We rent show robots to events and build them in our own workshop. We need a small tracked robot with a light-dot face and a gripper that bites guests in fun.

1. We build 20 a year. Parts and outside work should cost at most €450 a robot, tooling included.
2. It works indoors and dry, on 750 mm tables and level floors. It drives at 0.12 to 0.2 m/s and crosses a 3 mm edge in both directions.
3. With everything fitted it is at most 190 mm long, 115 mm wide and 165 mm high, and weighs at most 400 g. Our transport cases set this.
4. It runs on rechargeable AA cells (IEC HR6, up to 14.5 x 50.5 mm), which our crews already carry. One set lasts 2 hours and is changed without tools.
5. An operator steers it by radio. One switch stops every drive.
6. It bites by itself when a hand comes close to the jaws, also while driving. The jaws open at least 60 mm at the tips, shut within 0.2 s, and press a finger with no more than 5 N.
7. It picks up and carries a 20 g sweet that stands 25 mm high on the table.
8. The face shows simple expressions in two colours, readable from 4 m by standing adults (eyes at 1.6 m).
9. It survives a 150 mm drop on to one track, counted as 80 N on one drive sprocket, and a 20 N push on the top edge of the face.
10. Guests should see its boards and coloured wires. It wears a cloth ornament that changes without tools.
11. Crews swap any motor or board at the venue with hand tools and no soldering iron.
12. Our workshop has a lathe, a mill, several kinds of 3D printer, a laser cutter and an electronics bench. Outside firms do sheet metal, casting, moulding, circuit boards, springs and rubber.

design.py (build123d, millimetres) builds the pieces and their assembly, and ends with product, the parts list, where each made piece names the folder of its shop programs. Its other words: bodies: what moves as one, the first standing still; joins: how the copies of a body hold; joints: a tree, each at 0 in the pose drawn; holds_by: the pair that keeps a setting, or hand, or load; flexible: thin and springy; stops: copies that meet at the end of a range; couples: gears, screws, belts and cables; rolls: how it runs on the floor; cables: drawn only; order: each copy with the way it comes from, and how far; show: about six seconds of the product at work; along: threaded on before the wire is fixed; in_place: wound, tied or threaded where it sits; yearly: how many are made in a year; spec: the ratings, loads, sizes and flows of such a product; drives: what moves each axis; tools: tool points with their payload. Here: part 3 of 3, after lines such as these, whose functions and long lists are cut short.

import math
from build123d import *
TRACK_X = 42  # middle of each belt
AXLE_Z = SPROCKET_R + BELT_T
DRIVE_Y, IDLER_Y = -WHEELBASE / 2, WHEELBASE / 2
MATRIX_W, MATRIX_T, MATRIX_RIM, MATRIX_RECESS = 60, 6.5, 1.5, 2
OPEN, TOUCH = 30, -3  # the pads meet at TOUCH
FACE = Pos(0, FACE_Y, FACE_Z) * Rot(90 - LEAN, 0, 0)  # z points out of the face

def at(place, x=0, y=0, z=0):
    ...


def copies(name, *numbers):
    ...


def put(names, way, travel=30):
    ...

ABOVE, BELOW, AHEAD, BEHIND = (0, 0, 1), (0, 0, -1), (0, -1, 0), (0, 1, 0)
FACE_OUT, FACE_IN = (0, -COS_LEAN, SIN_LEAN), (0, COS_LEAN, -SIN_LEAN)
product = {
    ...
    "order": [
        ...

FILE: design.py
        {"group": "controller", "steps": [
            {"put": ["Controller board-1"]}, put(["Pin socket-1", "Sensor socket-1"], BELOW), put(["Receiver socket-1", "Servo socket-1", *copies("Ribbon socket", 1, 2, 3)], ABOVE),
            put("Receiver pad-1", ABOVE), put("Receiver-1", ABOVE)]},
        put("@controller", ABOVE), put(copies("Short screw", 1, 2), ABOVE), put("Sensor plug-1", AHEAD, 60),
        {"group": "carrier", "steps": [{"put": ["Carrier board-1"]}, put(copies("Matrix socket", 1, 2), FACE_OUT), put(copies("Ribbon socket", 4, 5, 6), FACE_IN)]},
        {"group": "face", "steps": [
            {"put": ["Display bracket-1"]}, put("@carrier", FACE_OUT), put(copies("Carrier screw", 1, 2, 3, 4), FACE_OUT), put(copies("Nut", 1, 2, 3, 4), FACE_IN, 25),
            put(["Matrix body-1", "Matrix dots-1", "Matrix lit dots-1"], FACE_OUT)]},  # pressed in on the bench
        put(copies("Face seat", 1, 2), ABOVE), put("@face", ABOVE), put(copies("Screw", 1, 2, 3, 4), ABOVE, 70),
        {"put": ["Receiver plug-1", "Servo plug-1"], "path": [[0, 0, 10], [-30, 0, 0]]}, put(copies("Ribbon plug", 1, 2, 3), ABOVE, 70), put(copies("Ribbon plug", 4, 5, 6), FACE_IN, 60),
        {"put": ["Bow-1"], "in_place": "tied"},  # its elastic band grips the ribbons, which alone carry it
        *[put(f"Cell-{n}", BELOW) for n in (1, 2, 3, 4)],
        {"put": ["Battery door-1"], "path": [[0, 2.5, 0], [0, 0, -20]]},
    ],
    "show": [
        {"light": True, "seconds": 0.4},
        {"move": {"left track": 300, "right track": 300, "bite": OPEN}, "seconds": 1.8},
        {"move": {"bite": TOUCH}, "seconds": 0.4},
        {"move": {"bite": OPEN}, "seconds": 0.7},
        {"move": {"bite": TOUCH}, "seconds": 0.4},
        {"move": {"left track": 0, "right track": 0, "bite": OPEN / 2}, "seconds": 1.8},
        {"move": {"bite": 0}, "seconds": 0.5},
    ],
    "spec": {"grams": 347, "size": [98.6, 172, 128], "volts": 4.8, "watts": 3, "run_hours": 2,
             "loads": [{"on": "Matrix body-1", "newtons": 20, "way": list(FACE_IN), "at": list(at(FACE, y=MATRIX_W / 2 - 2))},  # a hand on the face
                       {"on": "Drive sprocket-1", "newtons": 80, "way": list(ABOVE), "at": [TRACK_X, DRIVE_Y, AXLE_Z]}]},  # a drop of 150 mm
}
